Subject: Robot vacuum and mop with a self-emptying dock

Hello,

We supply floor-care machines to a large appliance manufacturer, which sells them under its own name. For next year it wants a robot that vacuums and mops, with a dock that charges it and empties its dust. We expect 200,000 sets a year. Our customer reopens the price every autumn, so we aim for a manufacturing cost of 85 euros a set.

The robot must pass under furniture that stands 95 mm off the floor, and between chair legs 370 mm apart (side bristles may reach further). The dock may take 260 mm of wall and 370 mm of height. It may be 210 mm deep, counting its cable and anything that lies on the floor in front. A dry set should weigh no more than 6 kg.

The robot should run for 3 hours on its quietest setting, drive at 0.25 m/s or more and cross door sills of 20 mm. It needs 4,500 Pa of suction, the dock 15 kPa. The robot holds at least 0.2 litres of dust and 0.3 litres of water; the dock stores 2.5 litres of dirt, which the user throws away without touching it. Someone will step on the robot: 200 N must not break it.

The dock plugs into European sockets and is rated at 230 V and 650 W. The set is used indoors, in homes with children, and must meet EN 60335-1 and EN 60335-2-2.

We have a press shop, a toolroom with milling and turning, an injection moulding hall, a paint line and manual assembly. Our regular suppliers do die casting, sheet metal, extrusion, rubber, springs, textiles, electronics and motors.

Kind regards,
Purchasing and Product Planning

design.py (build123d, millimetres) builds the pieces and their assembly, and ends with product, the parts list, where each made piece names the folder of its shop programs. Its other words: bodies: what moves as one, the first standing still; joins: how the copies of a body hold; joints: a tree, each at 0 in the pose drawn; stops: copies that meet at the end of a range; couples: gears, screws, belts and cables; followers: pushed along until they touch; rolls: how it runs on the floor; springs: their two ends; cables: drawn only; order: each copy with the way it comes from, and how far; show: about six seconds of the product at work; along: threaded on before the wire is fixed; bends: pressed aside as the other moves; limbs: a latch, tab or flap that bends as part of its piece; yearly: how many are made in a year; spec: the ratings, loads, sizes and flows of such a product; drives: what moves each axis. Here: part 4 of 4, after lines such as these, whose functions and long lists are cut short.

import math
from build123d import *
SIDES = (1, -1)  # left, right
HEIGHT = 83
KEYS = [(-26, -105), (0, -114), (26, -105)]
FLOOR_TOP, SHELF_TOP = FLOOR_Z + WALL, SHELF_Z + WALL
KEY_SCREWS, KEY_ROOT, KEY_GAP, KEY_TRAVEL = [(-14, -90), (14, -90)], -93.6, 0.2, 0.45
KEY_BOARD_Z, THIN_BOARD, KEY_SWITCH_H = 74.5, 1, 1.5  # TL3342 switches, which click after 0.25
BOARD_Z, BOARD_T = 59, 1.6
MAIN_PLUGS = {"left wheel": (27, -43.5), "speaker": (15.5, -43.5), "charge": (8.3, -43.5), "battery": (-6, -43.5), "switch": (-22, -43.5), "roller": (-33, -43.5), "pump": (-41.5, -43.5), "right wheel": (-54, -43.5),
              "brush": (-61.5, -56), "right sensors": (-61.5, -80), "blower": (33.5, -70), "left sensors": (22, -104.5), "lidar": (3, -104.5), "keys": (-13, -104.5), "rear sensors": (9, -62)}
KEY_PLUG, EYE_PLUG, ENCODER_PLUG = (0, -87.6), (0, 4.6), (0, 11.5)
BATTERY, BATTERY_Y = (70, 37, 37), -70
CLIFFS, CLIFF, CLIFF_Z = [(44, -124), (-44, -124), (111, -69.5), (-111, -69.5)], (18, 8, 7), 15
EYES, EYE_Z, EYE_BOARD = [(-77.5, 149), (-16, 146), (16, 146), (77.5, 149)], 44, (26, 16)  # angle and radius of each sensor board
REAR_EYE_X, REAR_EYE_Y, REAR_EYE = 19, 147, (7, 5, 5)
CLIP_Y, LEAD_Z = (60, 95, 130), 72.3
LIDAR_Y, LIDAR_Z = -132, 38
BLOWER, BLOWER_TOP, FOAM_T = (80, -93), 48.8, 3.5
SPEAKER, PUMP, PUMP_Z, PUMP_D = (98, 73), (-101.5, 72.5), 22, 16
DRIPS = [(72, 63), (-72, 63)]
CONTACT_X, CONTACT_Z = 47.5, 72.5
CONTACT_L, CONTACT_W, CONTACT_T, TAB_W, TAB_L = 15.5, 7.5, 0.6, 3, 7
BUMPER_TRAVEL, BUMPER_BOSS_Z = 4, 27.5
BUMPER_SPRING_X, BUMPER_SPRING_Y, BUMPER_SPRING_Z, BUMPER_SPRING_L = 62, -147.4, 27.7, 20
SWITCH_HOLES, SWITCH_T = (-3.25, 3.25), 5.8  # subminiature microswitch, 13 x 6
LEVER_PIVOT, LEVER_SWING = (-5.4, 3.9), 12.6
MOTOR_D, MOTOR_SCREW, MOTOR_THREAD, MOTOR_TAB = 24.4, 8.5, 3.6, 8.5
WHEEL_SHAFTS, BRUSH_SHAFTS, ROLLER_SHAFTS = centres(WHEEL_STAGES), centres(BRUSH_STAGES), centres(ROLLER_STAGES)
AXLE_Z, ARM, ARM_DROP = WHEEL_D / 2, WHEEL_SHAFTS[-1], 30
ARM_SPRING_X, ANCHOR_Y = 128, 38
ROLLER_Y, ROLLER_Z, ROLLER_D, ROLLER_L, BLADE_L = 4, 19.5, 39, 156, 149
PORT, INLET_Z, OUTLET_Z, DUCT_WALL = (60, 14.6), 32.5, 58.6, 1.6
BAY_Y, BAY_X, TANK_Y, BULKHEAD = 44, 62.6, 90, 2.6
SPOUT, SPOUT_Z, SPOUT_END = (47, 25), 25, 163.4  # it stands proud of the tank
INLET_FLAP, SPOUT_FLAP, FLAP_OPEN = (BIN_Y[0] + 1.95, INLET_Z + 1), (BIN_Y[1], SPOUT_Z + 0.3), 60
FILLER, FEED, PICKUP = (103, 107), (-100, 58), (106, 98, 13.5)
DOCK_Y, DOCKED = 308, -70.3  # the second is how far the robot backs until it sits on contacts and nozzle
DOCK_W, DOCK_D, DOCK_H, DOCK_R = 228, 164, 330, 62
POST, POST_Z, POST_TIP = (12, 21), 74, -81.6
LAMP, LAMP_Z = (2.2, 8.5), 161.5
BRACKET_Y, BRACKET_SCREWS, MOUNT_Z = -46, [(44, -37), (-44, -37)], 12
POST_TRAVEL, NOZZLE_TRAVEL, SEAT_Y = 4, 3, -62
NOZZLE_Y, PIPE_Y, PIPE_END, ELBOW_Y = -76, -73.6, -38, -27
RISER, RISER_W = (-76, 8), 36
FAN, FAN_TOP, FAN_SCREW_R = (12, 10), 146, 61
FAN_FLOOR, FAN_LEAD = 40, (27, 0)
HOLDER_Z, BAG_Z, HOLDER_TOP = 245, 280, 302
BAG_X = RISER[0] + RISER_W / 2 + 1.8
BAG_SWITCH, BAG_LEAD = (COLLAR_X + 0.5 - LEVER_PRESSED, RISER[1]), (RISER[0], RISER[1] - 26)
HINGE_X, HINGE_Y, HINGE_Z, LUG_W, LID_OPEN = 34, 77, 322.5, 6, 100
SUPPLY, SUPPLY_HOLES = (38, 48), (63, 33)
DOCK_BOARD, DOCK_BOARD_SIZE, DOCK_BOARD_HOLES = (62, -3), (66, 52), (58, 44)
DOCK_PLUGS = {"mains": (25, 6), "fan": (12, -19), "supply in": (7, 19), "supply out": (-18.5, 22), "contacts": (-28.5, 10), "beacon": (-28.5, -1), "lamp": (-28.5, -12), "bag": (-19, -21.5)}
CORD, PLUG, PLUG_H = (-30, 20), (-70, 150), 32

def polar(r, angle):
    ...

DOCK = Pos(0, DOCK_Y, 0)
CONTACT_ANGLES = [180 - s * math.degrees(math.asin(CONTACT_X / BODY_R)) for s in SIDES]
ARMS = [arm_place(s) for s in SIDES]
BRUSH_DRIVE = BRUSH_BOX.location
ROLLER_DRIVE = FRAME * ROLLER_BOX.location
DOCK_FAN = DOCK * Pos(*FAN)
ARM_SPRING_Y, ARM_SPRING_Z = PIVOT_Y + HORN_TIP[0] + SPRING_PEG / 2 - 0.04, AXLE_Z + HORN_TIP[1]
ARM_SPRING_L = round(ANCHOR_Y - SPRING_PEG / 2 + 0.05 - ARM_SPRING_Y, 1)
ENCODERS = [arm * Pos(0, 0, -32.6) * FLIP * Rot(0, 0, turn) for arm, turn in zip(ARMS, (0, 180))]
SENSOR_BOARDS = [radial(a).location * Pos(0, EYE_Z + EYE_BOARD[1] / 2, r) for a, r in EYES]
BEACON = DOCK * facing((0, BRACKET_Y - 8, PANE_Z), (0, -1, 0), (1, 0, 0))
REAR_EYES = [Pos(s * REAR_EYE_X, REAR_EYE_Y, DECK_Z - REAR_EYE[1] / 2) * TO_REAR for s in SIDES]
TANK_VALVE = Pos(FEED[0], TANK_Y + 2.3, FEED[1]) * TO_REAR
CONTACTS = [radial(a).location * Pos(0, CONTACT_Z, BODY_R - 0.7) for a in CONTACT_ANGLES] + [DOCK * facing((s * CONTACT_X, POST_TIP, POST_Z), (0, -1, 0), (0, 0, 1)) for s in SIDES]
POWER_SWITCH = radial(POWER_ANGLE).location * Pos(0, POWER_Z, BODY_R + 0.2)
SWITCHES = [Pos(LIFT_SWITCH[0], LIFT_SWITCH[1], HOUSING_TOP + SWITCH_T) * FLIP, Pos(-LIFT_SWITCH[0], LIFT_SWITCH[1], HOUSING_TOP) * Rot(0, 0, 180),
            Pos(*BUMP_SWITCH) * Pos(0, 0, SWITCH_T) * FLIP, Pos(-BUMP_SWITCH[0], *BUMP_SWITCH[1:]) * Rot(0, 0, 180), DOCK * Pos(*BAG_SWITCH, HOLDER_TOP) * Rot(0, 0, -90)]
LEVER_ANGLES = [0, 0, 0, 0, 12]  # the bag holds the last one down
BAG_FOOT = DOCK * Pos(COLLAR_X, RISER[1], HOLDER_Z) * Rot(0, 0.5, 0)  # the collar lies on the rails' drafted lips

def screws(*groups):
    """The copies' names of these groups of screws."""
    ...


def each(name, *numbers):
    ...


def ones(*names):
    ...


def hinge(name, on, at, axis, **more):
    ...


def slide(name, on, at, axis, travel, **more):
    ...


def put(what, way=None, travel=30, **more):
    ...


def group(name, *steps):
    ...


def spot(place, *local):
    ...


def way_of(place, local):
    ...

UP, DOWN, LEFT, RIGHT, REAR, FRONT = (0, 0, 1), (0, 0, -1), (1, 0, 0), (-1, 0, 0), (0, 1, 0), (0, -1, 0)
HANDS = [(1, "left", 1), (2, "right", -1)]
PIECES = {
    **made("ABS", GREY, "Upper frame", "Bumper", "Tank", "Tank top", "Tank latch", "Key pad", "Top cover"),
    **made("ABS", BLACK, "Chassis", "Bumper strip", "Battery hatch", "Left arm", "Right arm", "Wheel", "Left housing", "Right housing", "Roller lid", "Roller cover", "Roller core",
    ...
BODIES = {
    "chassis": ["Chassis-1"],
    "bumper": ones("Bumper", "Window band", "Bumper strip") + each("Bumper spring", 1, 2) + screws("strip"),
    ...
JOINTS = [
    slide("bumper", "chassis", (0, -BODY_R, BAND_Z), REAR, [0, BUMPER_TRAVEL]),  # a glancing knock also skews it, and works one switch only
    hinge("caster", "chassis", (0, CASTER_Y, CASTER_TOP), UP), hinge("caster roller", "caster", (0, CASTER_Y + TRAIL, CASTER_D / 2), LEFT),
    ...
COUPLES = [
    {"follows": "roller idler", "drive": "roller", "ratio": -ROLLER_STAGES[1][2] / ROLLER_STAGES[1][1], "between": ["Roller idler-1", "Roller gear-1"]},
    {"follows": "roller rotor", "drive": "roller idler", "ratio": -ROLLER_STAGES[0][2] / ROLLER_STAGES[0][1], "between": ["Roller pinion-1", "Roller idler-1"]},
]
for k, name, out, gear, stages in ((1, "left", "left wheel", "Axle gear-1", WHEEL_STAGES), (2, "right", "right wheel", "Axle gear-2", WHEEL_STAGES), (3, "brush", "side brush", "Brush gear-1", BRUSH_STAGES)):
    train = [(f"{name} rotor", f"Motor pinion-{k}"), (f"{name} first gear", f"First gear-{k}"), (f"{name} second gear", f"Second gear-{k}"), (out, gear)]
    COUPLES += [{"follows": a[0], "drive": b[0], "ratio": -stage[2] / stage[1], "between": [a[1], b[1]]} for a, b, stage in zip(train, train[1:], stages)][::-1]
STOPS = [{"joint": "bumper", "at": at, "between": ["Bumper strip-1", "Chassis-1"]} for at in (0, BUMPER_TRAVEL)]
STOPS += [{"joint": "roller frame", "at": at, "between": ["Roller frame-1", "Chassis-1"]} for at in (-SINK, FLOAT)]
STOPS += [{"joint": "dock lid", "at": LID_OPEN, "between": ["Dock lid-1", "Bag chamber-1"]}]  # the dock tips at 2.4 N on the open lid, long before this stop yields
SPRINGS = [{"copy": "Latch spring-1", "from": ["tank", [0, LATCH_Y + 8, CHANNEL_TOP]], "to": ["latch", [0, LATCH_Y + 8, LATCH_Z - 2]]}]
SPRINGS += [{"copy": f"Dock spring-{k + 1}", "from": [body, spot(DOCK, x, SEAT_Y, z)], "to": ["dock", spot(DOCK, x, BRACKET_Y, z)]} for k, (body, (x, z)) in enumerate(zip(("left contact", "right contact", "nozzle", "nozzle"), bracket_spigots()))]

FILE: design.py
JOINS = [[f"{a}-1", f"{b}-1", how] for a, b, how in (
    ("Window band", "Bumper", "weld"), ("Battery pad", "Chassis", "glue"), ("Speaker", "Chassis", "glue"), ("Water pump", "Chassis", "snap"),
    ("Feed socket", "Chassis", "snap"), ("Blower mount", "Chassis", "press"), ("Blower", "Blower mount", "press"), ("Blower seal", "Air duct", "glue"), ("Air duct top", "Air duct", "weld"),
    ("Caster stem", "Caster fork", "press"), ("Caster axle", "Caster fork", "press"), ("Roller pinion", "Roller motor shaft", "press"), ("Roller gear pin", "Roller lid", "press"), ("Roller blades", "Roller core", "overmould"),
    ("Roller plug", "Roller core", "press"), ("Roller bearing inner", "Roller plug", "press"), ("Roller bearing outer", "End cap", "press"), ("Roller cover", "Roller frame", "snap"), ("Roller lip", "Roller cover", "glue"),
    ("Tank top", "Tank", "weld"), ("Filler plug", "Tank top", "press"), ("Bin", "Tank", "snap"), ("Filter seal", "Bin", "press"), ("Tank valve", "Tank", "press"), ("Inlet flap", "Bin", "glue"), ("Spout flap", "Bin", "glue"), 
    ("Hook tape", "Mop plate", "glue"), ("Mop cloth", "Hook tape", "sew"), ("Dock pane", "Lower shell", "glue"), ("Light guide", "Upper shell", "glue"), ("Dock lamp", "Light guide", "glue"), ("Nozzle", "Nozzle pipe", "press"),
    ("Coupling", "Elbow", "glue"), ("Elbow top", "Elbow", "weld"), ("Riser", "Elbow top", "glue"), ("Cord bushing", "Lower shell", "snap"), ("Fan screen", "Bag chamber", "rests"), ("Bag holder", "Bag chamber", "glue"),
    ("Fan foot", "Fan housing", "press"), ("Fan motor", "Fan foot", "press"), ("Fan ring", "Fan motor", "press"), ("Lid gasket", "Dock lid", "press"),
    ("Riser seal", "Bag chamber", "glue"), ("Grommet", "Bag chamber", "snap"), ("Port gasket", "Chassis", "glue"), ("Port sleeve", "Chassis", "glue"), ("Port bellows", "Chassis", "glue"),
    ("Bag seal", "Bag holder", "glue"), ("Sound pad", "Fan housing", "press"), ("Exhaust gasket", "Lower shell", "glue"), ("Beacon board", "Contact bracket", "glue"))]
JOINS += [[copy, host, how] for these, host, how in (
    (each("Cliff sensor", 1, 2, 3, 4) + each("Sensor board", 1, 2, 3, 4), "Chassis-1", "glue"), (each("Charging contact", 1, 2) + each("Rear receiver", 1, 2), "Upper frame-1", "glue"),
    (each("Gear pin", 5, 6), "Brush case-1", "press"), (["Gear pin-7"], "Roller frame-1", "press"), (["Motor pinion-3"], "Brush motor shaft-1", "press"), (each("Bristle tuft", 1, 2, 3), "Brush hub-1", "glue"),
    (each("Bin pin", 1, 2), "Bin lid-1", "press"), (each("Foot", 1, 2, 3, 4), "Dock base-1", "glue"), (each("Bumper spring", 1, 2), "Bumper-1", "press"), (each("Lid pin", 1, 2), "Bag chamber-1", "press"),
    (each("Mop grip", 1, 2), "Tank-1", "glue"), (each("Mop grip", 1, 2), "Mop plate-1", "press")) for copy in these]
EYE_BOARDS = each("Sensor board", 1, 2, 3, 4) + ["Beacon board-1"]
JOINS += [[f"Eye hood-{k}", board, "glue"] for k, board in enumerate(EYE_BOARDS, 1)]
FOLLOWERS = [{"joint": "nozzle", "between": ["Nozzle-1", "Bin-1"], "toward": -1}]
FOLLOWERS += [{"joint": f"{hand} contact", "between": [f"Charging contact-{k + 2}", f"Charging contact-{k}"], "toward": -1} for k, hand, _ in HANDS]
for k, (name, on, presser) in enumerate((("left lift", "chassis", "Left arm-1"), ("right lift", "chassis", "Right arm-1"), ("left bump", "chassis", "Bumper-1"), ("right bump", "chassis", "Bumper-1"), ("bag", "dock", "Dust bag-1"))):
    BODIES[f"{name} lever"] = [f"Switch lever-{k + 1}"]
    JOINTS.append(hinge(f"{name} lever", on, spot(SWITCHES[k], *LEVER_PIVOT, SWITCH_T / 2), way_of(SWITCHES[k], DOWN), range=[-LEVER_ANGLES[k], round(LEVER_SWING - LEVER_ANGLES[k], 1)]))
    FOLLOWERS.append({"joint": f"{name} lever", "between": [f"Switch lever-{k + 1}", presser], "toward": -1})
# Suction lifts each flap about its glued upper edge; a finger bends each key's arm
LIMBS = [{"name": f"{name} flap", "of": f"{name.title()} flap-1", "box": [[-30, -10, -1], [30, root, 2]], "at": [0, y + 1, z + root], "axis": list(LEFT), "range": [0, FLAP_OPEN]}
         for name, root, y, z in (("inlet", 5.3, *INLET_FLAP), ("spout", 6.5, *SPOUT_FLAP))]
LIMBS += [{"name": f"{name} key", "of": "Key pad-1", "box": [[x - 8, y - 8, KEY_BOARD_Z], [x + 8, KEY_ROOT, HEIGHT + 1]], "at": [x, KEY_ROOT, HEIGHT - 3], "axis": list(LEFT),
           "range": [0, round(math.degrees(KEY_TRAVEL / (KEY_ROOT - y)), 1)]} for name, (x, y) in zip(("dock", "power", "spot"), KEYS)]
ORDER = []
for k, hand, s in HANDS:
    arm, housing, out, inward = f"{hand.title()} arm-1", f"{hand.title()} housing-1", (s, 0, 0), (-s, 0, 0)
    pins, motor_screws = each("Gear pin", 2 * k - 1, 2 * k), each("Motor screw", 2 * k - 1, 2 * k)
    BODIES |= {f"{hand} arm": [arm, *pins, *motor_screws, *screws(f"{hand} lid"), *(f"{n}-{k}" for n in ("Arm lid", "Wheel motor", "Encoder board", "Axle bearing outer"))],
               f"{hand} wheel": [f"{n}-{k}" for n in ("Axle gear", "Axle bearing inner", "Wheel", "Tyre")] + screws(f"{hand} wheel"),
               f"{hand} second gear": [f"Second gear-{k}"], f"{hand} first gear": [f"First gear-{k}"],
               f"{hand} rotor": [f"{n}-{k}" for n in ("Wheel motor shaft", "Motor pinion", "Encoder magnet")],
               f"{hand} contact": [f"Contact post-{k}", f"Charging contact-{k + 2}"]}
    JOINTS += [hinge(f"{hand} arm", "chassis", spot(ARMS[k - 1], 0, 0, 0), RIGHT, range=[0, ARM_DROP], lifted=True, holds_by="load"),
               *(hinge(f"{hand} {name}", f"{hand} arm", spot(ARMS[k - 1], x, 0, 5), LEFT) for name, x in zip(("rotor", "first gear", "second gear", "wheel"), WHEEL_SHAFTS)),
               slide(f"{hand} contact", "dock", spot(DOCK, s * CONTACT_X, SEAT_Y, POST_Z), REAR, [0, POST_TRAVEL])]
    STOPS += [{"joint": f"{hand} arm", "at": at, "between": [arm, housing]} for at in (0, ARM_DROP)]
    SPRINGS += [{"copy": f"Arm spring-{k}", "from": [f"{hand} arm", [s * ARM_SPRING_X, ARM_SPRING_Y, ARM_SPRING_Z]], "to": ["chassis", [s * ARM_SPRING_X, ARM_SPRING_Y + ARM_SPRING_L, ARM_SPRING_Z]]},
                {"copy": f"Bumper spring-{k}", "from": ["bumper", [s * BUMPER_SPRING_X, BUMPER_SPRING_Y, BUMPER_SPRING_Z]], "to": ["chassis", [s * BUMPER_SPRING_X, BUMPER_SPRING_Y + BUMPER_SPRING_L, BUMPER_SPRING_Z]]}]
    JOINS += [[pin, arm, "press"] for pin in pins] + [[f"Axle bearing outer-{k}", arm, "press"], [f"Charging contact-{k + 2}", f"Contact post-{k}", "glue"]]
    JOINS += [[f"{a}-{k}", f"{b}-{k}", how] for a, b, how in (("Motor pinion", "Wheel motor shaft", "press"), ("Encoder magnet", "Wheel motor shaft", "press"), ("Encoder board", "Wheel motor", "solder"),
                                                             ("Axle bearing inner", "Axle gear", "press"), ("Tyre", "Wheel", "overmould"))]
    ORDER += [group(f"{hand} tyred wheel", put(f"Wheel-{k}"), put(f"Tyre-{k}", in_place="poured")),
              group(f"{hand} drive", put(arm), put([f"Wheel motor-{k}", f"Wheel motor shaft-{k}"], inward, 45), put(motor_screws + pins, out), put(f"Motor pinion-{k}", out), put(f"Encoder board-{k}", inward), put(f"Encoder magnet-{k}", inward),
                    put([f"Axle bearing outer-{k}", f"Axle bearing inner-{k}"], out), put(f"First gear-{k}", out), put(f"Axle gear-{k}", out), put(f"Second gear-{k}", out), put(f"Arm lid-{k}", out), put(screws(f"{hand} lid"), out),
                    put(f"@{hand} tyred wheel", inward), put(screws(f"{hand} wheel"), inward))]

ORDER += [
    group("brush drive", put("Brush case-1"), put(ones("Brush motor", "Brush motor shaft"), UP), put(each("Motor screw", 5, 6) + each("Gear pin", 5, 6), DOWN), put("Motor pinion-3", DOWN), put("First gear-3", DOWN),
          put("Brush gear-1", DOWN), put("Second gear-3", DOWN), put("Brush lid-1", DOWN), put(screws("brush lid"), DOWN)),
    group("roller lid", put("Roller lid-1"), put("Roller gear pin-1", LEFT)),
    group("roller drive", put("Roller frame-1"), put(ones("Roller motor", "Roller motor shaft"), path=[[14, 0, 0], [0, -30, 50]]), put(each("Roller motor screw", 1, 2) + ["Gear pin-7"], RIGHT), put("Roller pinion-1", RIGHT),
          put("Roller gear-1", RIGHT), put("Roller idler-1", RIGHT), put("@roller lid", RIGHT), put(screws("roller lid"), RIGHT), put("Port bellows-1", REAR)),
    group("roller", put("Roller core-1"), put("Roller blades-1", in_place="poured"), put("Roller plug-1", LEFT), put(ones("Roller bearing inner", "Roller bearing outer"), LEFT), put("End cap-1", LEFT)),
    group("roller cover", put("Roller cover-1"), put("Roller lip-1", DOWN)),
    group("caster", put("Caster fork-1"), put("Caster roller-1", DOWN), put("Caster axle-1", LEFT)),
    group("side brush", put("Brush hub-1"), put(each("Bristle tuft", 1, 2, 3), UP)),
    *(group(f"eye {k}", put(board), put(f"Eye hood-{k}", way)) for k, (board, way) in enumerate(zip(EYE_BOARDS, [(*polar(1, a), 0) for a, _ in EYES] + [FRONT]), 1)),
    group("air duct", put("Air duct-1"), put("Air duct top-1", UP), put("Blower seal-1", DOWN)),
    group("cover", put("Top cover-1"), put("Key pad-1", DOWN), put("Key board-1", DOWN), put(screws("keys"), DOWN)),
    group("upper body", put("Upper frame-1"), put("@cover", UP), put(screws("cover"), DOWN), put(["Power switch-1", *each("Rear receiver", 1, 2)], DOWN), *(put(f"Charging contact-{k + 1}", (*polar(1, a), 0)) for k, a in enumerate(CONTACT_ANGLES))),
    group("bumper", put("Bumper-1"), put("Window band-1", FRONT, 170), put(each("Bumper spring", 1, 2), REAR)),
    group("bin", put("Bin-1"), put("Inlet flap-1", path=[[0, 5, 0], [0, 0, 40]]), put("Spout flap-1", REAR, 50), put(ones("Filter", "Filter frame", "Filter seal"), UP), put("Bin lid-1", UP), put("Bin pin-1", LEFT), put("Bin pin-2", RIGHT)),
    group("mop", put("Mop plate-1"), put("Hook tape-1", DOWN), put("Mop cloth-1", DOWN)),
    group("tank", put("Tank-1"), put("Tank valve-1", path=[[0, 5, 0], [0, 0, 20]]), put("Latch spring-1", UP), put("Tank latch-1", UP), put("Tank top-1", UP), put("Filler plug-1", UP), put(each("Mop grip", 1, 2), DOWN), put("@bin", FRONT, 90)),
    put("Chassis-1"), put(each("Cliff sensor", 1, 2, 3, 4) + ones("Speaker", "Water pump", "Blower mount"), UP, 70), *(put(f"@eye {k}", UP, 40) for k in (1, 2, 3, 4)), put("Feed socket-1", path=[[0, -6, 0], [0, 0, 30]]),
    *(put([f"Microswitch-{k}", f"Switch lever-{k}"], UP, 60) for k in (3, 4)), put(screws("bumper switches"), UP, 60),
    put("@caster", DOWN, 40), put("Caster stem-1", UP, 60), put("@left drive", UP, 80), put("@right drive", UP, 80),
    put("@roller drive", UP, 80), put(each("Pivot cap", 1, 2), UP, 60), put(screws("caps"), UP, 60), put("@brush drive", UP, 80), put(screws("brush drive"), UP, 60),
    put(ones("Left housing", "Right housing"), path=[[0, -2.9, 10.8], [0, 0, 40]]), put(screws("housings"), UP, 50), *(put([f"Microswitch-{k}", f"Switch lever-{k}"], UP) for k in (1, 2)), put(screws("lift switches"), UP), put(each("Arm spring", 1, 2), UP),
    put(ones("Blower", "Blower impeller"), UP, 70), put("@air duct", UP), put(screws("duct"), UP), put("Port sleeve-1", REAR, 70), put("Port gasket-1", REAR, 60),
    put(ones("LiDAR", "LiDAR head"), UP, 50), put(screws("lidar"), UP, 50), put("Main board-1", UP), put(screws("main board"), UP),
    put("@tank", REAR, 130), put("@upper body", UP, 70), put(screws("towers"), DOWN, 70), put("@bumper", FRONT, 190), put("Bumper strip-1", DOWN), put(screws("strip"), DOWN),
    put("Battery pad-1", DOWN, 60), put("Battery-1", DOWN, 60), put("Battery hatch-1", DOWN), put(screws("hatch"), DOWN),
    put("@roller", path=[[4.3, 0, 0], [0, 0, -50]]), put("@roller cover", DOWN), put("@side brush", DOWN), put(screws("brush hub"), DOWN), put("@mop", DOWN),
    *(group(f"{hand} contact", put(f"Contact post-{k}"), put(f"Charging contact-{k + 2}", FRONT)) for k, hand, _ in HANDS),
    group("bracket", put("Contact bracket-1"), put(each("Dock spring", 1, 2, 3, 4), FRONT), put("@eye 5", FRONT), put("@left contact", FRONT), put("@right contact", FRONT), put("Nozzle pipe-1", FRONT, 40)),
    group("elbow", put("Elbow-1"), put("Elbow top-1", UP), put("Riser-1", UP), put("Coupling-1", FRONT)),
    group("upper shell", put("Upper shell-1"), put("Light guide-1", path=[[0, 15, 0], [0, 0, 180]]), put("Dock lamp-1", path=[[0, 15, 0], [0, 0, 180]])),
    group("fan", put("Fan housing-1"), put("Fan foot-1", UP, 120), put(ones("Fan motor", "Fan impeller"), UP, 120), put("Fan ring-1", UP), put("Sound pad-1", REAR)),
    group("lid", put("Dock lid-1"), put("Lid gasket-1", DOWN)),
    group("bag holder", put("Bag holder-1"), put("Bag seal-1", LEFT), put(["Microswitch-5", "Switch lever-5"], UP), put(screws("bag switch"), UP)),
    group("chamber", put("Bag chamber-1"), put("Riser seal-1", DOWN), put("Grommet-1", UP, 180), put("@fan", DOWN), put(screws("fan"), DOWN, 120), put("Fan filter-1", UP, 180), put("Fan screen-1", UP, 180), put("@bag holder", UP, 90)),
    group("tower", put("@upper shell"), put("@chamber", UP, 300)),  # it stands beside the open lower shell while its three leads are plugged in
    group("dock", put("Dock base-1"), put(each("Foot", 1, 2, 3, 4), DOWN), put("Lower shell-1", UP, 150), put("Dock pane-1", FRONT), put("Cord bushing-1", REAR), put("Exhaust gasket-1", path=[[0, -5, 0], [0, 0, 120]]),
          put("@bracket", path=[[0, 20, 0], [0, 0, 140]]), put(screws("bracket"), UP, 140), put("Nozzle-1", FRONT), put("@elbow", path=[[0, 5, 0], [0, 0, 140]]), put(screws("elbow"), UP, 150),
          put(ones("Power supply", "Dock board"), UP, 150), put(screws("dock boards"), UP, 150), put("Trim band-1", UP), put("@tower", UP, 130), put(screws("columns"), UP, 190),
          put("Dust bag-1", way_of(BAG_FOOT, UP), 170), put("@lid", UP), put("Lid pin-1", path=[[45, 0, 0], [0, 30, 0]]), put("Lid pin-2", path=[[-45, 0, 0], [0, 30, 0]]), put("Mains plug-1", REAR)),
    put("@dock", REAR, 100),
]


def cable(d, finish, *way, on="chassis", ends_on=None):
    """A cable along these corners, each rounded as widely as its legs allow; its end may ride on another body."""
    points = [Vector(p) for p in way]
    legs = [b - a for a, b in zip(points, points[1:])]
    room = [leg.length / (1 if k in (0, len(legs) - 1) else 2) for k, leg in enumerate(legs)]
    marks = [(points[0], legs[0])]
    for k, corner in enumerate(points[1:-1]):
        marks += [(corner + leg.normalized() * s * min(room[k:k + 2]), leg) for s, leg in ((-1, legs[k]), (1, legs[k + 1]))]
    marks.append((points[-1], legs[-1]))
    marks = [a for a, b in zip(marks, marks[1:]) if (a[0] - b[0]).length > 0.5] + marks[-1:]
    bodies = [on] * (len(marks) - 2) + [ends_on or on] * 2
    return [{"d": d, "finish": finish, "through": [[body, [round(v, 2) for v in p], [round(v, 3) for v in h.normalized()]] for body, (p, h) in zip(bodies, marks)]}]


def pair(d, apart, *way, **bodies):
    """Two leads, or two bundles, side by side."""
    step = Vector(apart) / 2
    return [lead for s, finish in zip(SIDES, (RED_WIRE, WIRE)) for lead in cable(d, finish, *(Vector(p) + step * s for p in way), **bodies)]


def two_core(d, *way, tabs, on="chassis", ends_on=None):
    """A two-core cable whose cores part at its last point, each to its tab."""
    fork = Vector(way[-1])
    cores = [cable(d / 2, finish, fork, (fork + Vector(tab)) / 2 + (fork - (Vector(tabs[0]) + Vector(tabs[1])) / 2) / 4, tab, on=ends_on or on) for finish, tab in zip((RED_WIRE, WIRE), tabs)]
    return cable(d, WIRE, *way, on=on, ends_on=ends_on) + cores[0] + cores[1]


def main_plug(name, dx=0, dy=0):
    """Out of a plug of the main board, up to the first corner under the deck."""
    x, y = MAIN_PLUGS[name]
    return [(x + dx, y + dy, z) for z in (BOARD_Z + BOARD_T + 6, LEAD_Z)]


def dock_plug(name, high=6, dy=0):
    x, y = DOCK_PLUGS[name]
    return [spot(DOCK * Pos(*DOCK_BOARD, MOUNT_Z + BOARD_T), x, y + dy, z) for z in (high, 2.6 * high)]


def supply_plug(side):
    return [spot(DOCK, SUPPLY[0] + side * 31, SUPPLY[1] - 3, MOUNT_Z + z) for z in (24, 11)]


def eye_plug(board):
    return [spot(board, 0, EYE_PLUG[1] + y, 3) for y in (11, 3)]


def clipped(x):
    """Through the bulkhead's notch and along the clips under the deck."""
    return [(x, y, LEAD_Z) for y in (BAY_Y - 14, BAY_Y, CLIP_Y[-1] + 2, CLIP_Y[-1] + 8)]


def cliff_plug(k):
    return [(*CLIFFS[k], CLIFF_Z + CLIFF[2] + z) for z in (9, 1)]


def motor_tabs(place, length):
    return [spot(place, s * MOTOR_TAB, 0, -length - 3.8) for s in SIDES]


def switch_tabs(k):
    return [spot(SWITCHES[k], x, -4.9, 2.9) for x in (-5.1, 0)]


WIRE, RED_WIRE, FLAT_CABLE, HOSE = "black rubber", "red rubber", "light grey rubber", "white rubber"
# Robot rails: battery 14.4 V (4S lithium-ion with its own protection and thermistor), 8.3 A at most, through three XH pins a pole, a 10 A fuse and a SUD45P03 that the rocker switches;
#   5 V, 1.5 A from a TPS5430; 3.3 V, 0.5 A from an AMS1117; charge 20 V, 0.5 A from the two contacts, through a BQ24650 that needs neither controller nor battery to start
# Wheel motors: one DRV8870 each on 14.4 V, limited to 1.4 A on 2 A PH plugs, with their Hall encoders on 3.3 V in the same cable
# Roller motor (cut off at 2.5 A, on a 3 A XH plug), side brush motor (cut off at 0.12 A) and pump: one AO3400A each with a flyback diode; both brushes have a shunt
# Blower: 14.4 V, 2.1 A on an XH plug, own driver, speed and tacho lines. LiDAR: 5 V and a serial line to the ESP32-S3. Cliff sensors, sensor boards, bumper and lift switches: inputs, on the left and right harness
# Rear receivers: 3.3 V and an input each. Keys: the key board's flat cable. Speaker: a PAM8302 on 5 V. The rocker switch cuts every drive
# Small plugs: charge PH 2, rocker PH 3, LiDAR PH 4, side brush ZH 2, pump ZH 3, rear receivers ZH 4, speaker PicoBlade 2, so that no unlike leads can be swapped
# Dock rails: mains 230 V through a T5A fuse; a relay switches the fan (2.8 A); the power supply gives 20 V, 0.75 A, which an AO3401A passes to the contacts; beacon on 3.3 V, lamp on 20 V
# Dock plugs: cord VH 4, fan VH 5, power supply VH 3, 20 V XH 2, contacts PH 2, beacon PH 5, bag switch ZH 2, lamp PicoBlade 2
# The leads of the robot's upper body are long enough to be plugged in with it 140 above its seat, and those of the dock's tower with it beside the lower shell
CABLES = [
    *cable(2.8, HOSE, spot(TANK_VALVE, 0, 0, 13), (FEED[0], 118, FEED[1]), (-100, 116, 30), (-PICKUP[0], *PICKUP[1:]), on="tank"),  # pickup from the floor of the tank's right half
    *cable(2.8, HOSE, (-100, 117, 44), (-66, 136, 45), (66, 136, 45), (92, 116, 40), PICKUP, on="tank"),  # its branch from the left half, which keeps both level
    *cable(3.6, HOSE, (FEED[0], TANK_Y - 10, FEED[1]), (FEED[0], 66, FEED[1]), (PUMP[0] + 16, PUMP[1] - 2.6, 48), (PUMP[0] + 16, PUMP[1] - 2.6, PUMP_Z + 12)),  # water feed
    *cable(3.6, HOSE, (PUMP[0] + 16, PUMP[1] + 2.6, PUMP_Z + 12), (PUMP[0] + 16, PUMP[1] + 2.6, 45), (*DRIPS[1], 45), (*DRIPS[1], 18)),  # pump to the right drip
    *cable(3.6, HOSE, (*DRIPS[1], 24), (-72, 48, 22), (-72, 37, 14.5), (70, 37, 14.5), (70, 41, 34), (*DRIPS[0], 34), (*DRIPS[0], 18)),  # branch to the left drip
    *cable(1.3, WIRE, *main_plug("charge", 1), (4, -20, 71), (-80, -16, 71), (-80, 14, 71), (-CONTACT_X, 8, 71), *clipped(-CONTACT_X), spot(CONTACTS[1], 8.6, 0, -TAB_L)),  # right charging contact
    *cable(1.3, RED_WIRE, *main_plug("charge", -1), (10, -22, 71), (84, -22, 71), (84, 6, 71), (CONTACT_X, 2, 71), *clipped(CONTACT_X), spot(CONTACTS[0], -8.6, 0, -TAB_L)),  # left charging contact
    *cable(1.3, FLAT_CABLE, *main_plug("rear sensors", 2), (40, -58, 72), (66, -34, 68), (52, -10, 68), (REAR_EYE_X, -10, 68), *clipped(REAR_EYE_X), spot(REAR_EYES[0], 0, 0, 0)),  # left rear receiver
    *cable(1.3, FLAT_CABLE, *main_plug("rear sensors", -2), (-30, -56, 72), (-66, -30, 70), (-52, -8, 68), (-REAR_EYE_X, -8, 68), *clipped(-REAR_EYE_X), spot(REAR_EYES[1], 0, 0, 0)),  # right rear receiver
    *pair(1.5, (-10, 0, 0), *main_plug("battery"), (-6, -30, 72), (0, -24, 30), (0, -44, 30), (0, -44, 57), (0, BATTERY_Y + 12, 57), (0, BATTERY_Y + 12, FLOOR_TOP + 2.5 + BATTERY[2])),  # battery, three wires a pole; the loop lets it be drawn out and unplugged
    *cable(1, FLAT_CABLE, *main_plug("keys"), (-58, -92, 70), (-52, -66, 70), (26, -64, 70), (26, -76, 70), (0, -73, 71), (0, -80.5, 71), (0, -80.5, KEY_BOARD_Z + 2.5), (KEY_PLUG[0], KEY_PLUG[1] + 3, KEY_BOARD_Z + 2.5)),  # key board
    *pair(1.4, (-4, 0, 0), *main_plug("lidar"), (3, -113.5, 72), (0, -112, 56), (0, -108, LIDAR_Z + 4), (0, LIDAR_Y + 17, LIDAR_Z + 4)),  # LiDAR, supply and data
    *pair(1.4, (0, 2.5, 0), *main_plug("blower"), (45, -72, 72), (44, -84, 38), (46, -90, 26), (BLOWER[0] - 17, BLOWER[1], 28)),  # blower
    *two_core(1.8, *main_plug("brush"), (-67, -34, 72), (-67, -34, 56), (-60, -60, 56), spot(BRUSH_DRIVE, 0, 0, -17.5), tabs=motor_tabs(BRUSH_DRIVE, 12.3)),  # side brush motor
    *two_core(1.8, *main_plug("roller"), (-33, -31, 72), (-29, -24, 56), spot(ROLLER_DRIVE, 0, 0, -47), tabs=motor_tabs(ROLLER_DRIVE, 37.8), ends_on="roller frame"),  # roller motor
    *pair(1.4, (1.2, 1.2, 0), *main_plug("left wheel"), (35, -32, 72), (38, -32, 40), (72, -42, 38), *(spot(ENCODERS[0], *ENCODER_PLUG, z) for z in (13, 7)), ends_on="left arm"),  # left wheel motor and encoder
    *pair(1.4, (1.6, 0, 0), *main_plug("right wheel"), (-60, -33, 72), (-60, -38, 56), (-72, -44, 36), *(spot(ENCODERS[1], *ENCODER_PLUG, z) for z in (13, 7)), ends_on="right arm"),  # right wheel motor and encoder
    *two_core(1.8, *main_plug("switch"), (-34, -34, 71), (-38, -6, 66), (-100, 66, 50), (-126, 62, 44), spot(POWER_SWITCH, 0, 2, -21), tabs=[spot(POWER_SWITCH, s * 2.5, 0, -15) for s in SIDES]),  # power switch
    *two_core(1.8, *main_plug("pump"), (-42, -20, 69), (-92, 56, 56), (-122, 66, 42), (-124, 68, 26), (PUMP[0] - 19, PUMP[1], PUMP_Z + 2), tabs=[(PUMP[0] - 13, PUMP[1] + s * 4, PUMP_Z) for s in SIDES]),  # pump
    *two_core(1.8, *main_plug("speaker"), (14, -16, 70), (72, 30, 69), (92, 56, 56), (*SPEAKER, 34), (*SPEAKER, 23), tabs=[(SPEAKER[0] + s * 6.5, SPEAKER[1], FLOOR_TOP + 4) for s in SIDES]),  # speaker
    *two_core(1.4, *main_plug("left sensors", 7.5), (53, -75, 71), (106, -18, 69), spot(SWITCHES[0], -2.5, -9, -0.2), tabs=switch_tabs(0)),  # left lift switch
    *cable(1.6, FLAT_CABLE, *main_plug("left sensors", 4.5), (43, -122, 68), (85, -122, 68), (136, -66, 69), *eye_plug(SENSOR_BOARDS[3])),  # left side sensor board
    *cable(1.4, FLAT_CABLE, *main_plug("left sensors", 1.5), (43, -92, 72), (47, -68, 40), (73, -56, 27), (100, -68, 30), *cliff_plug(2)),  # left side cliff sensor
    *two_core(1.4, *main_plug("left sensors", -1.5), (30, -116, 72), (52, -119, 36), (60, -119, 27), spot(SWITCHES[2], -8, -6, 4), tabs=switch_tabs(2)),  # left bumper switch
    *cable(1.4, FLAT_CABLE, *main_plug("left sensors", -4.5), (24, -116, 72), (40, -122, 46), *cliff_plug(0)),  # left front cliff sensor
    *cable(1.6, FLAT_CABLE, *main_plug("left sensors", -7.5), (21, -120, 71), *eye_plug(SENSOR_BOARDS[2])),  # left front sensor board
    *two_core(1.4, *main_plug("right sensors", 0, 7.5), (-80, -58, 71), (-106, -18, 69), spot(SWITCHES[1], -2.5, -9, 6), tabs=switch_tabs(1)),  # right lift switch
    *cable(1.6, FLAT_CABLE, *main_plug("right sensors", 0, 4.5), (-100, -76, 70), (-136, -66, 69), *eye_plug(SENSOR_BOARDS[0])),  # right side sensor board
    *cable(1.4, FLAT_CABLE, *main_plug("right sensors", 0, 1.5), (-102, -76, 70), *cliff_plug(3)),  # right side cliff sensor
    *two_core(1.4, *main_plug("right sensors", 0, -1.5), (-84, -104, 70), (-84, -114, 46), spot(SWITCHES[3], -2.5, -7, 10), tabs=switch_tabs(3)),  # right bumper switch
    *cable(1.4, FLAT_CABLE, *main_plug("right sensors", 0, -4.5), (-55, -116, 70), *cliff_plug(1)),  # right front cliff sensor
    *cable(1.6, FLAT_CABLE, *main_plug("right sensors", 0, -7.5), (-62, -120, 70), *eye_plug(SENSOR_BOARDS[1])),  # right front sensor board
    *cable(4.6, WIRE, *(spot(DOCK, CORD[0], DOCK_D / 2 - y, CORD[1]) for y in (8, 18)), (4, 350, 26), (34, 330, 33), (62, 322, 36), *dock_plug("mains", 11)[::-1], on="dock"),  # mains cord, inside
    *two_core(3.4, *dock_plug("fan", 11), (98, 284, 50), (100, 288, 140), (100, 334, 140), (96, 336, 40), (68, 326, 27), spot(DOCK_FAN, *FAN_LEAD, 27), spot(DOCK_FAN, *FAN_LEAD, FAN_FLOOR),
              spot(DOCK_FAN, *FAN_LEAD, 53), tabs=[spot(DOCK_FAN, 33, s * 4, FAN_TOP - 84) for s in SIDES], on="dock"),  # dock fan
    *pair(1.8, (4, 0, 0), *dock_plug("supply in", 11), *supply_plug(1), on="dock"),  # mains to the power supply
    *pair(1.3, (1.6, 1.6, 0), *dock_plug("supply out"), *supply_plug(-1), on="dock"),  # 20 V
    *cable(1.3, RED_WIRE, *dock_plug("contacts", dy=-1), (40, 284, 36), (62, 280, 44), (62, 266, 60), (60, 254, 62), (48, 250, 68), (48, 240, 67), spot(CONTACTS[2], -8.3, 0, -TAB_L), on="dock", ends_on="left contact"),  # left dock contact
    *cable(1.3, WIRE, *dock_plug("contacts", dy=1), (32, 270, 36), (10, 270, 48), (0, 271, 62), (0, 254, 62), (-48, 254, 68), (-48, 240, 67), spot(CONTACTS[3], -8.3, 0, -TAB_L), on="dock", ends_on="right contact"),  # right dock contact
    *cable(1.6, FLAT_CABLE, *dock_plug("beacon"), (33, 270, 38), (14, 268, 96), (0, 251, 96), *eye_plug(BEACON)[1:], on="dock"),  # beacon
    *two_core(1.6, *dock_plug("lamp"), (28, 270, 40), (20, 268, 56), (-50, 274, 56), (-54, 276, 112), (-20, 256, 112), (56, 256, 108), (50, 250, 138), (0, 237, 138), (0, 237, 153),
              spot(DOCK, 0, 11.5 - DOCK_D / 2, LAMP_Z - 3), tabs=[spot(DOCK, s, 9.2 - DOCK_D / 2, LAMP_Z) for s in SIDES], on="dock"),  # lamp
    *two_core(1.4, *dock_plug("bag"), (20, 270, 44), (-40, 280, 46), (-46, 356, 56), (-50, 350, 130), (-52, 286, 104), *(spot(DOCK, *BAG_LEAD, z) for z in (110, 140, 296, 312)),
              spot(SWITCHES[4], -2.5, -10, 4), tabs=switch_tabs(4), on="dock"),  # bag switch
    *cable(4.6, WIRE, *(spot(DOCK, CORD[0], DOCK_D / 2 + y, z) for y, z in ((5.6, CORD[1]), (22, CORD[1]))), spot(DOCK, CORD[0] - 18, DOCK_D / 2 + 22, 2.5), *(spot(DOCK, PLUG[0], PLUG[1] - y, PLUG_H / 2) for y in (40, 20)), on="dock"),  # mains cord; it is flat, 5.4 x 3.4, and 1.5 m long
]

product = {
    "name": "Robot vacuum and mop with auto-empty dock",
    "yearly": 200000,
    "pieces": PIECES, "bodies": BODIES, "joins": JOINS, "joints": JOINTS, "couples": COUPLES, "stops": STOPS, "springs": SPRINGS, "limbs": LIMBS, "followers": FOLLOWERS, "cables": CABLES, "order": ORDER,
    "bends": [["Port bellows-1", "Roller frame-1"]],
    "rolls": {"along": list(FRONT), "wheels": [["left wheel", "Tyre-1"], ["right wheel", "Tyre-2"], ["caster roller", "Caster roller-1"]]},
    "drives": [
        *({"joint": f"{hand} wheel", "by": [f"Wheel motor-{k}", f"Wheel motor shaft-{k}"], "rated": 0.2, "peak": 0.8, "speed": 510} for k, hand, _ in HANDS),
        {"joint": "roller", "by": ones("Roller motor", "Roller motor shaft"), "rated": 0.05, "peak": 0.19, "speed": 6600},
        {"joint": "side brush", "by": ones("Brush motor", "Brush motor shaft"), "rated": 0.025, "peak": 0.08, "speed": 780},
        {"joint": "blower", "by": ones("Blower", "Blower impeller"), "rated": 0.011, "peak": 0.02, "speed": 120000},
        {"joint": "lidar", "by": ones("LiDAR", "LiDAR head"), "rated": 0.001, "peak": 0.003, "speed": 2160},
        {"joint": "dock fan", "by": ones("Fan motor", "Fan impeller"), "rated": 0.13, "peak": 0.3, "speed": 180000}],
    "show": [
        {"move": {"roll": 220, "dock": 220, "side brush": 540, "roller": 1080, "blower": 1440, "lidar": 720}, "seconds": 2, "steady": True},
        {"move": {"bumper": BUMPER_TRAVEL}, "seconds": 0.3},
        {"move": {"bumper": 0, "roll": DOCKED, "dock": DOCKED, "side brush": 1080, "roller": 2160, "blower": 2880, "lidar": 1440}, "seconds": 2},
        {"move": {"dock fan": 1440}, "light": True, "seconds": 0.8},
        {"move": {"dock lid": LID_OPEN}, "seconds": 1}],
    "spec": {"grams": 5100, "size": [None, None, DOCK_H], "volts": 230, "watts": 650, "run_hours": 3, "flows": [
        {"of": "air", "in": [0, ROLLER_Y + 24, INLET_Z], "out": [*BLOWER, OUTLET_Z], "open": {"inlet flap": FLAP_OPEN}},
        {"of": "air", "in": spot(DOCK, 0, PIPE_Y + 2, SPOUT_Z), "out": spot(DOCK, BAG_X + 30, RISER[1], BAG_Z - 4)}]},
}
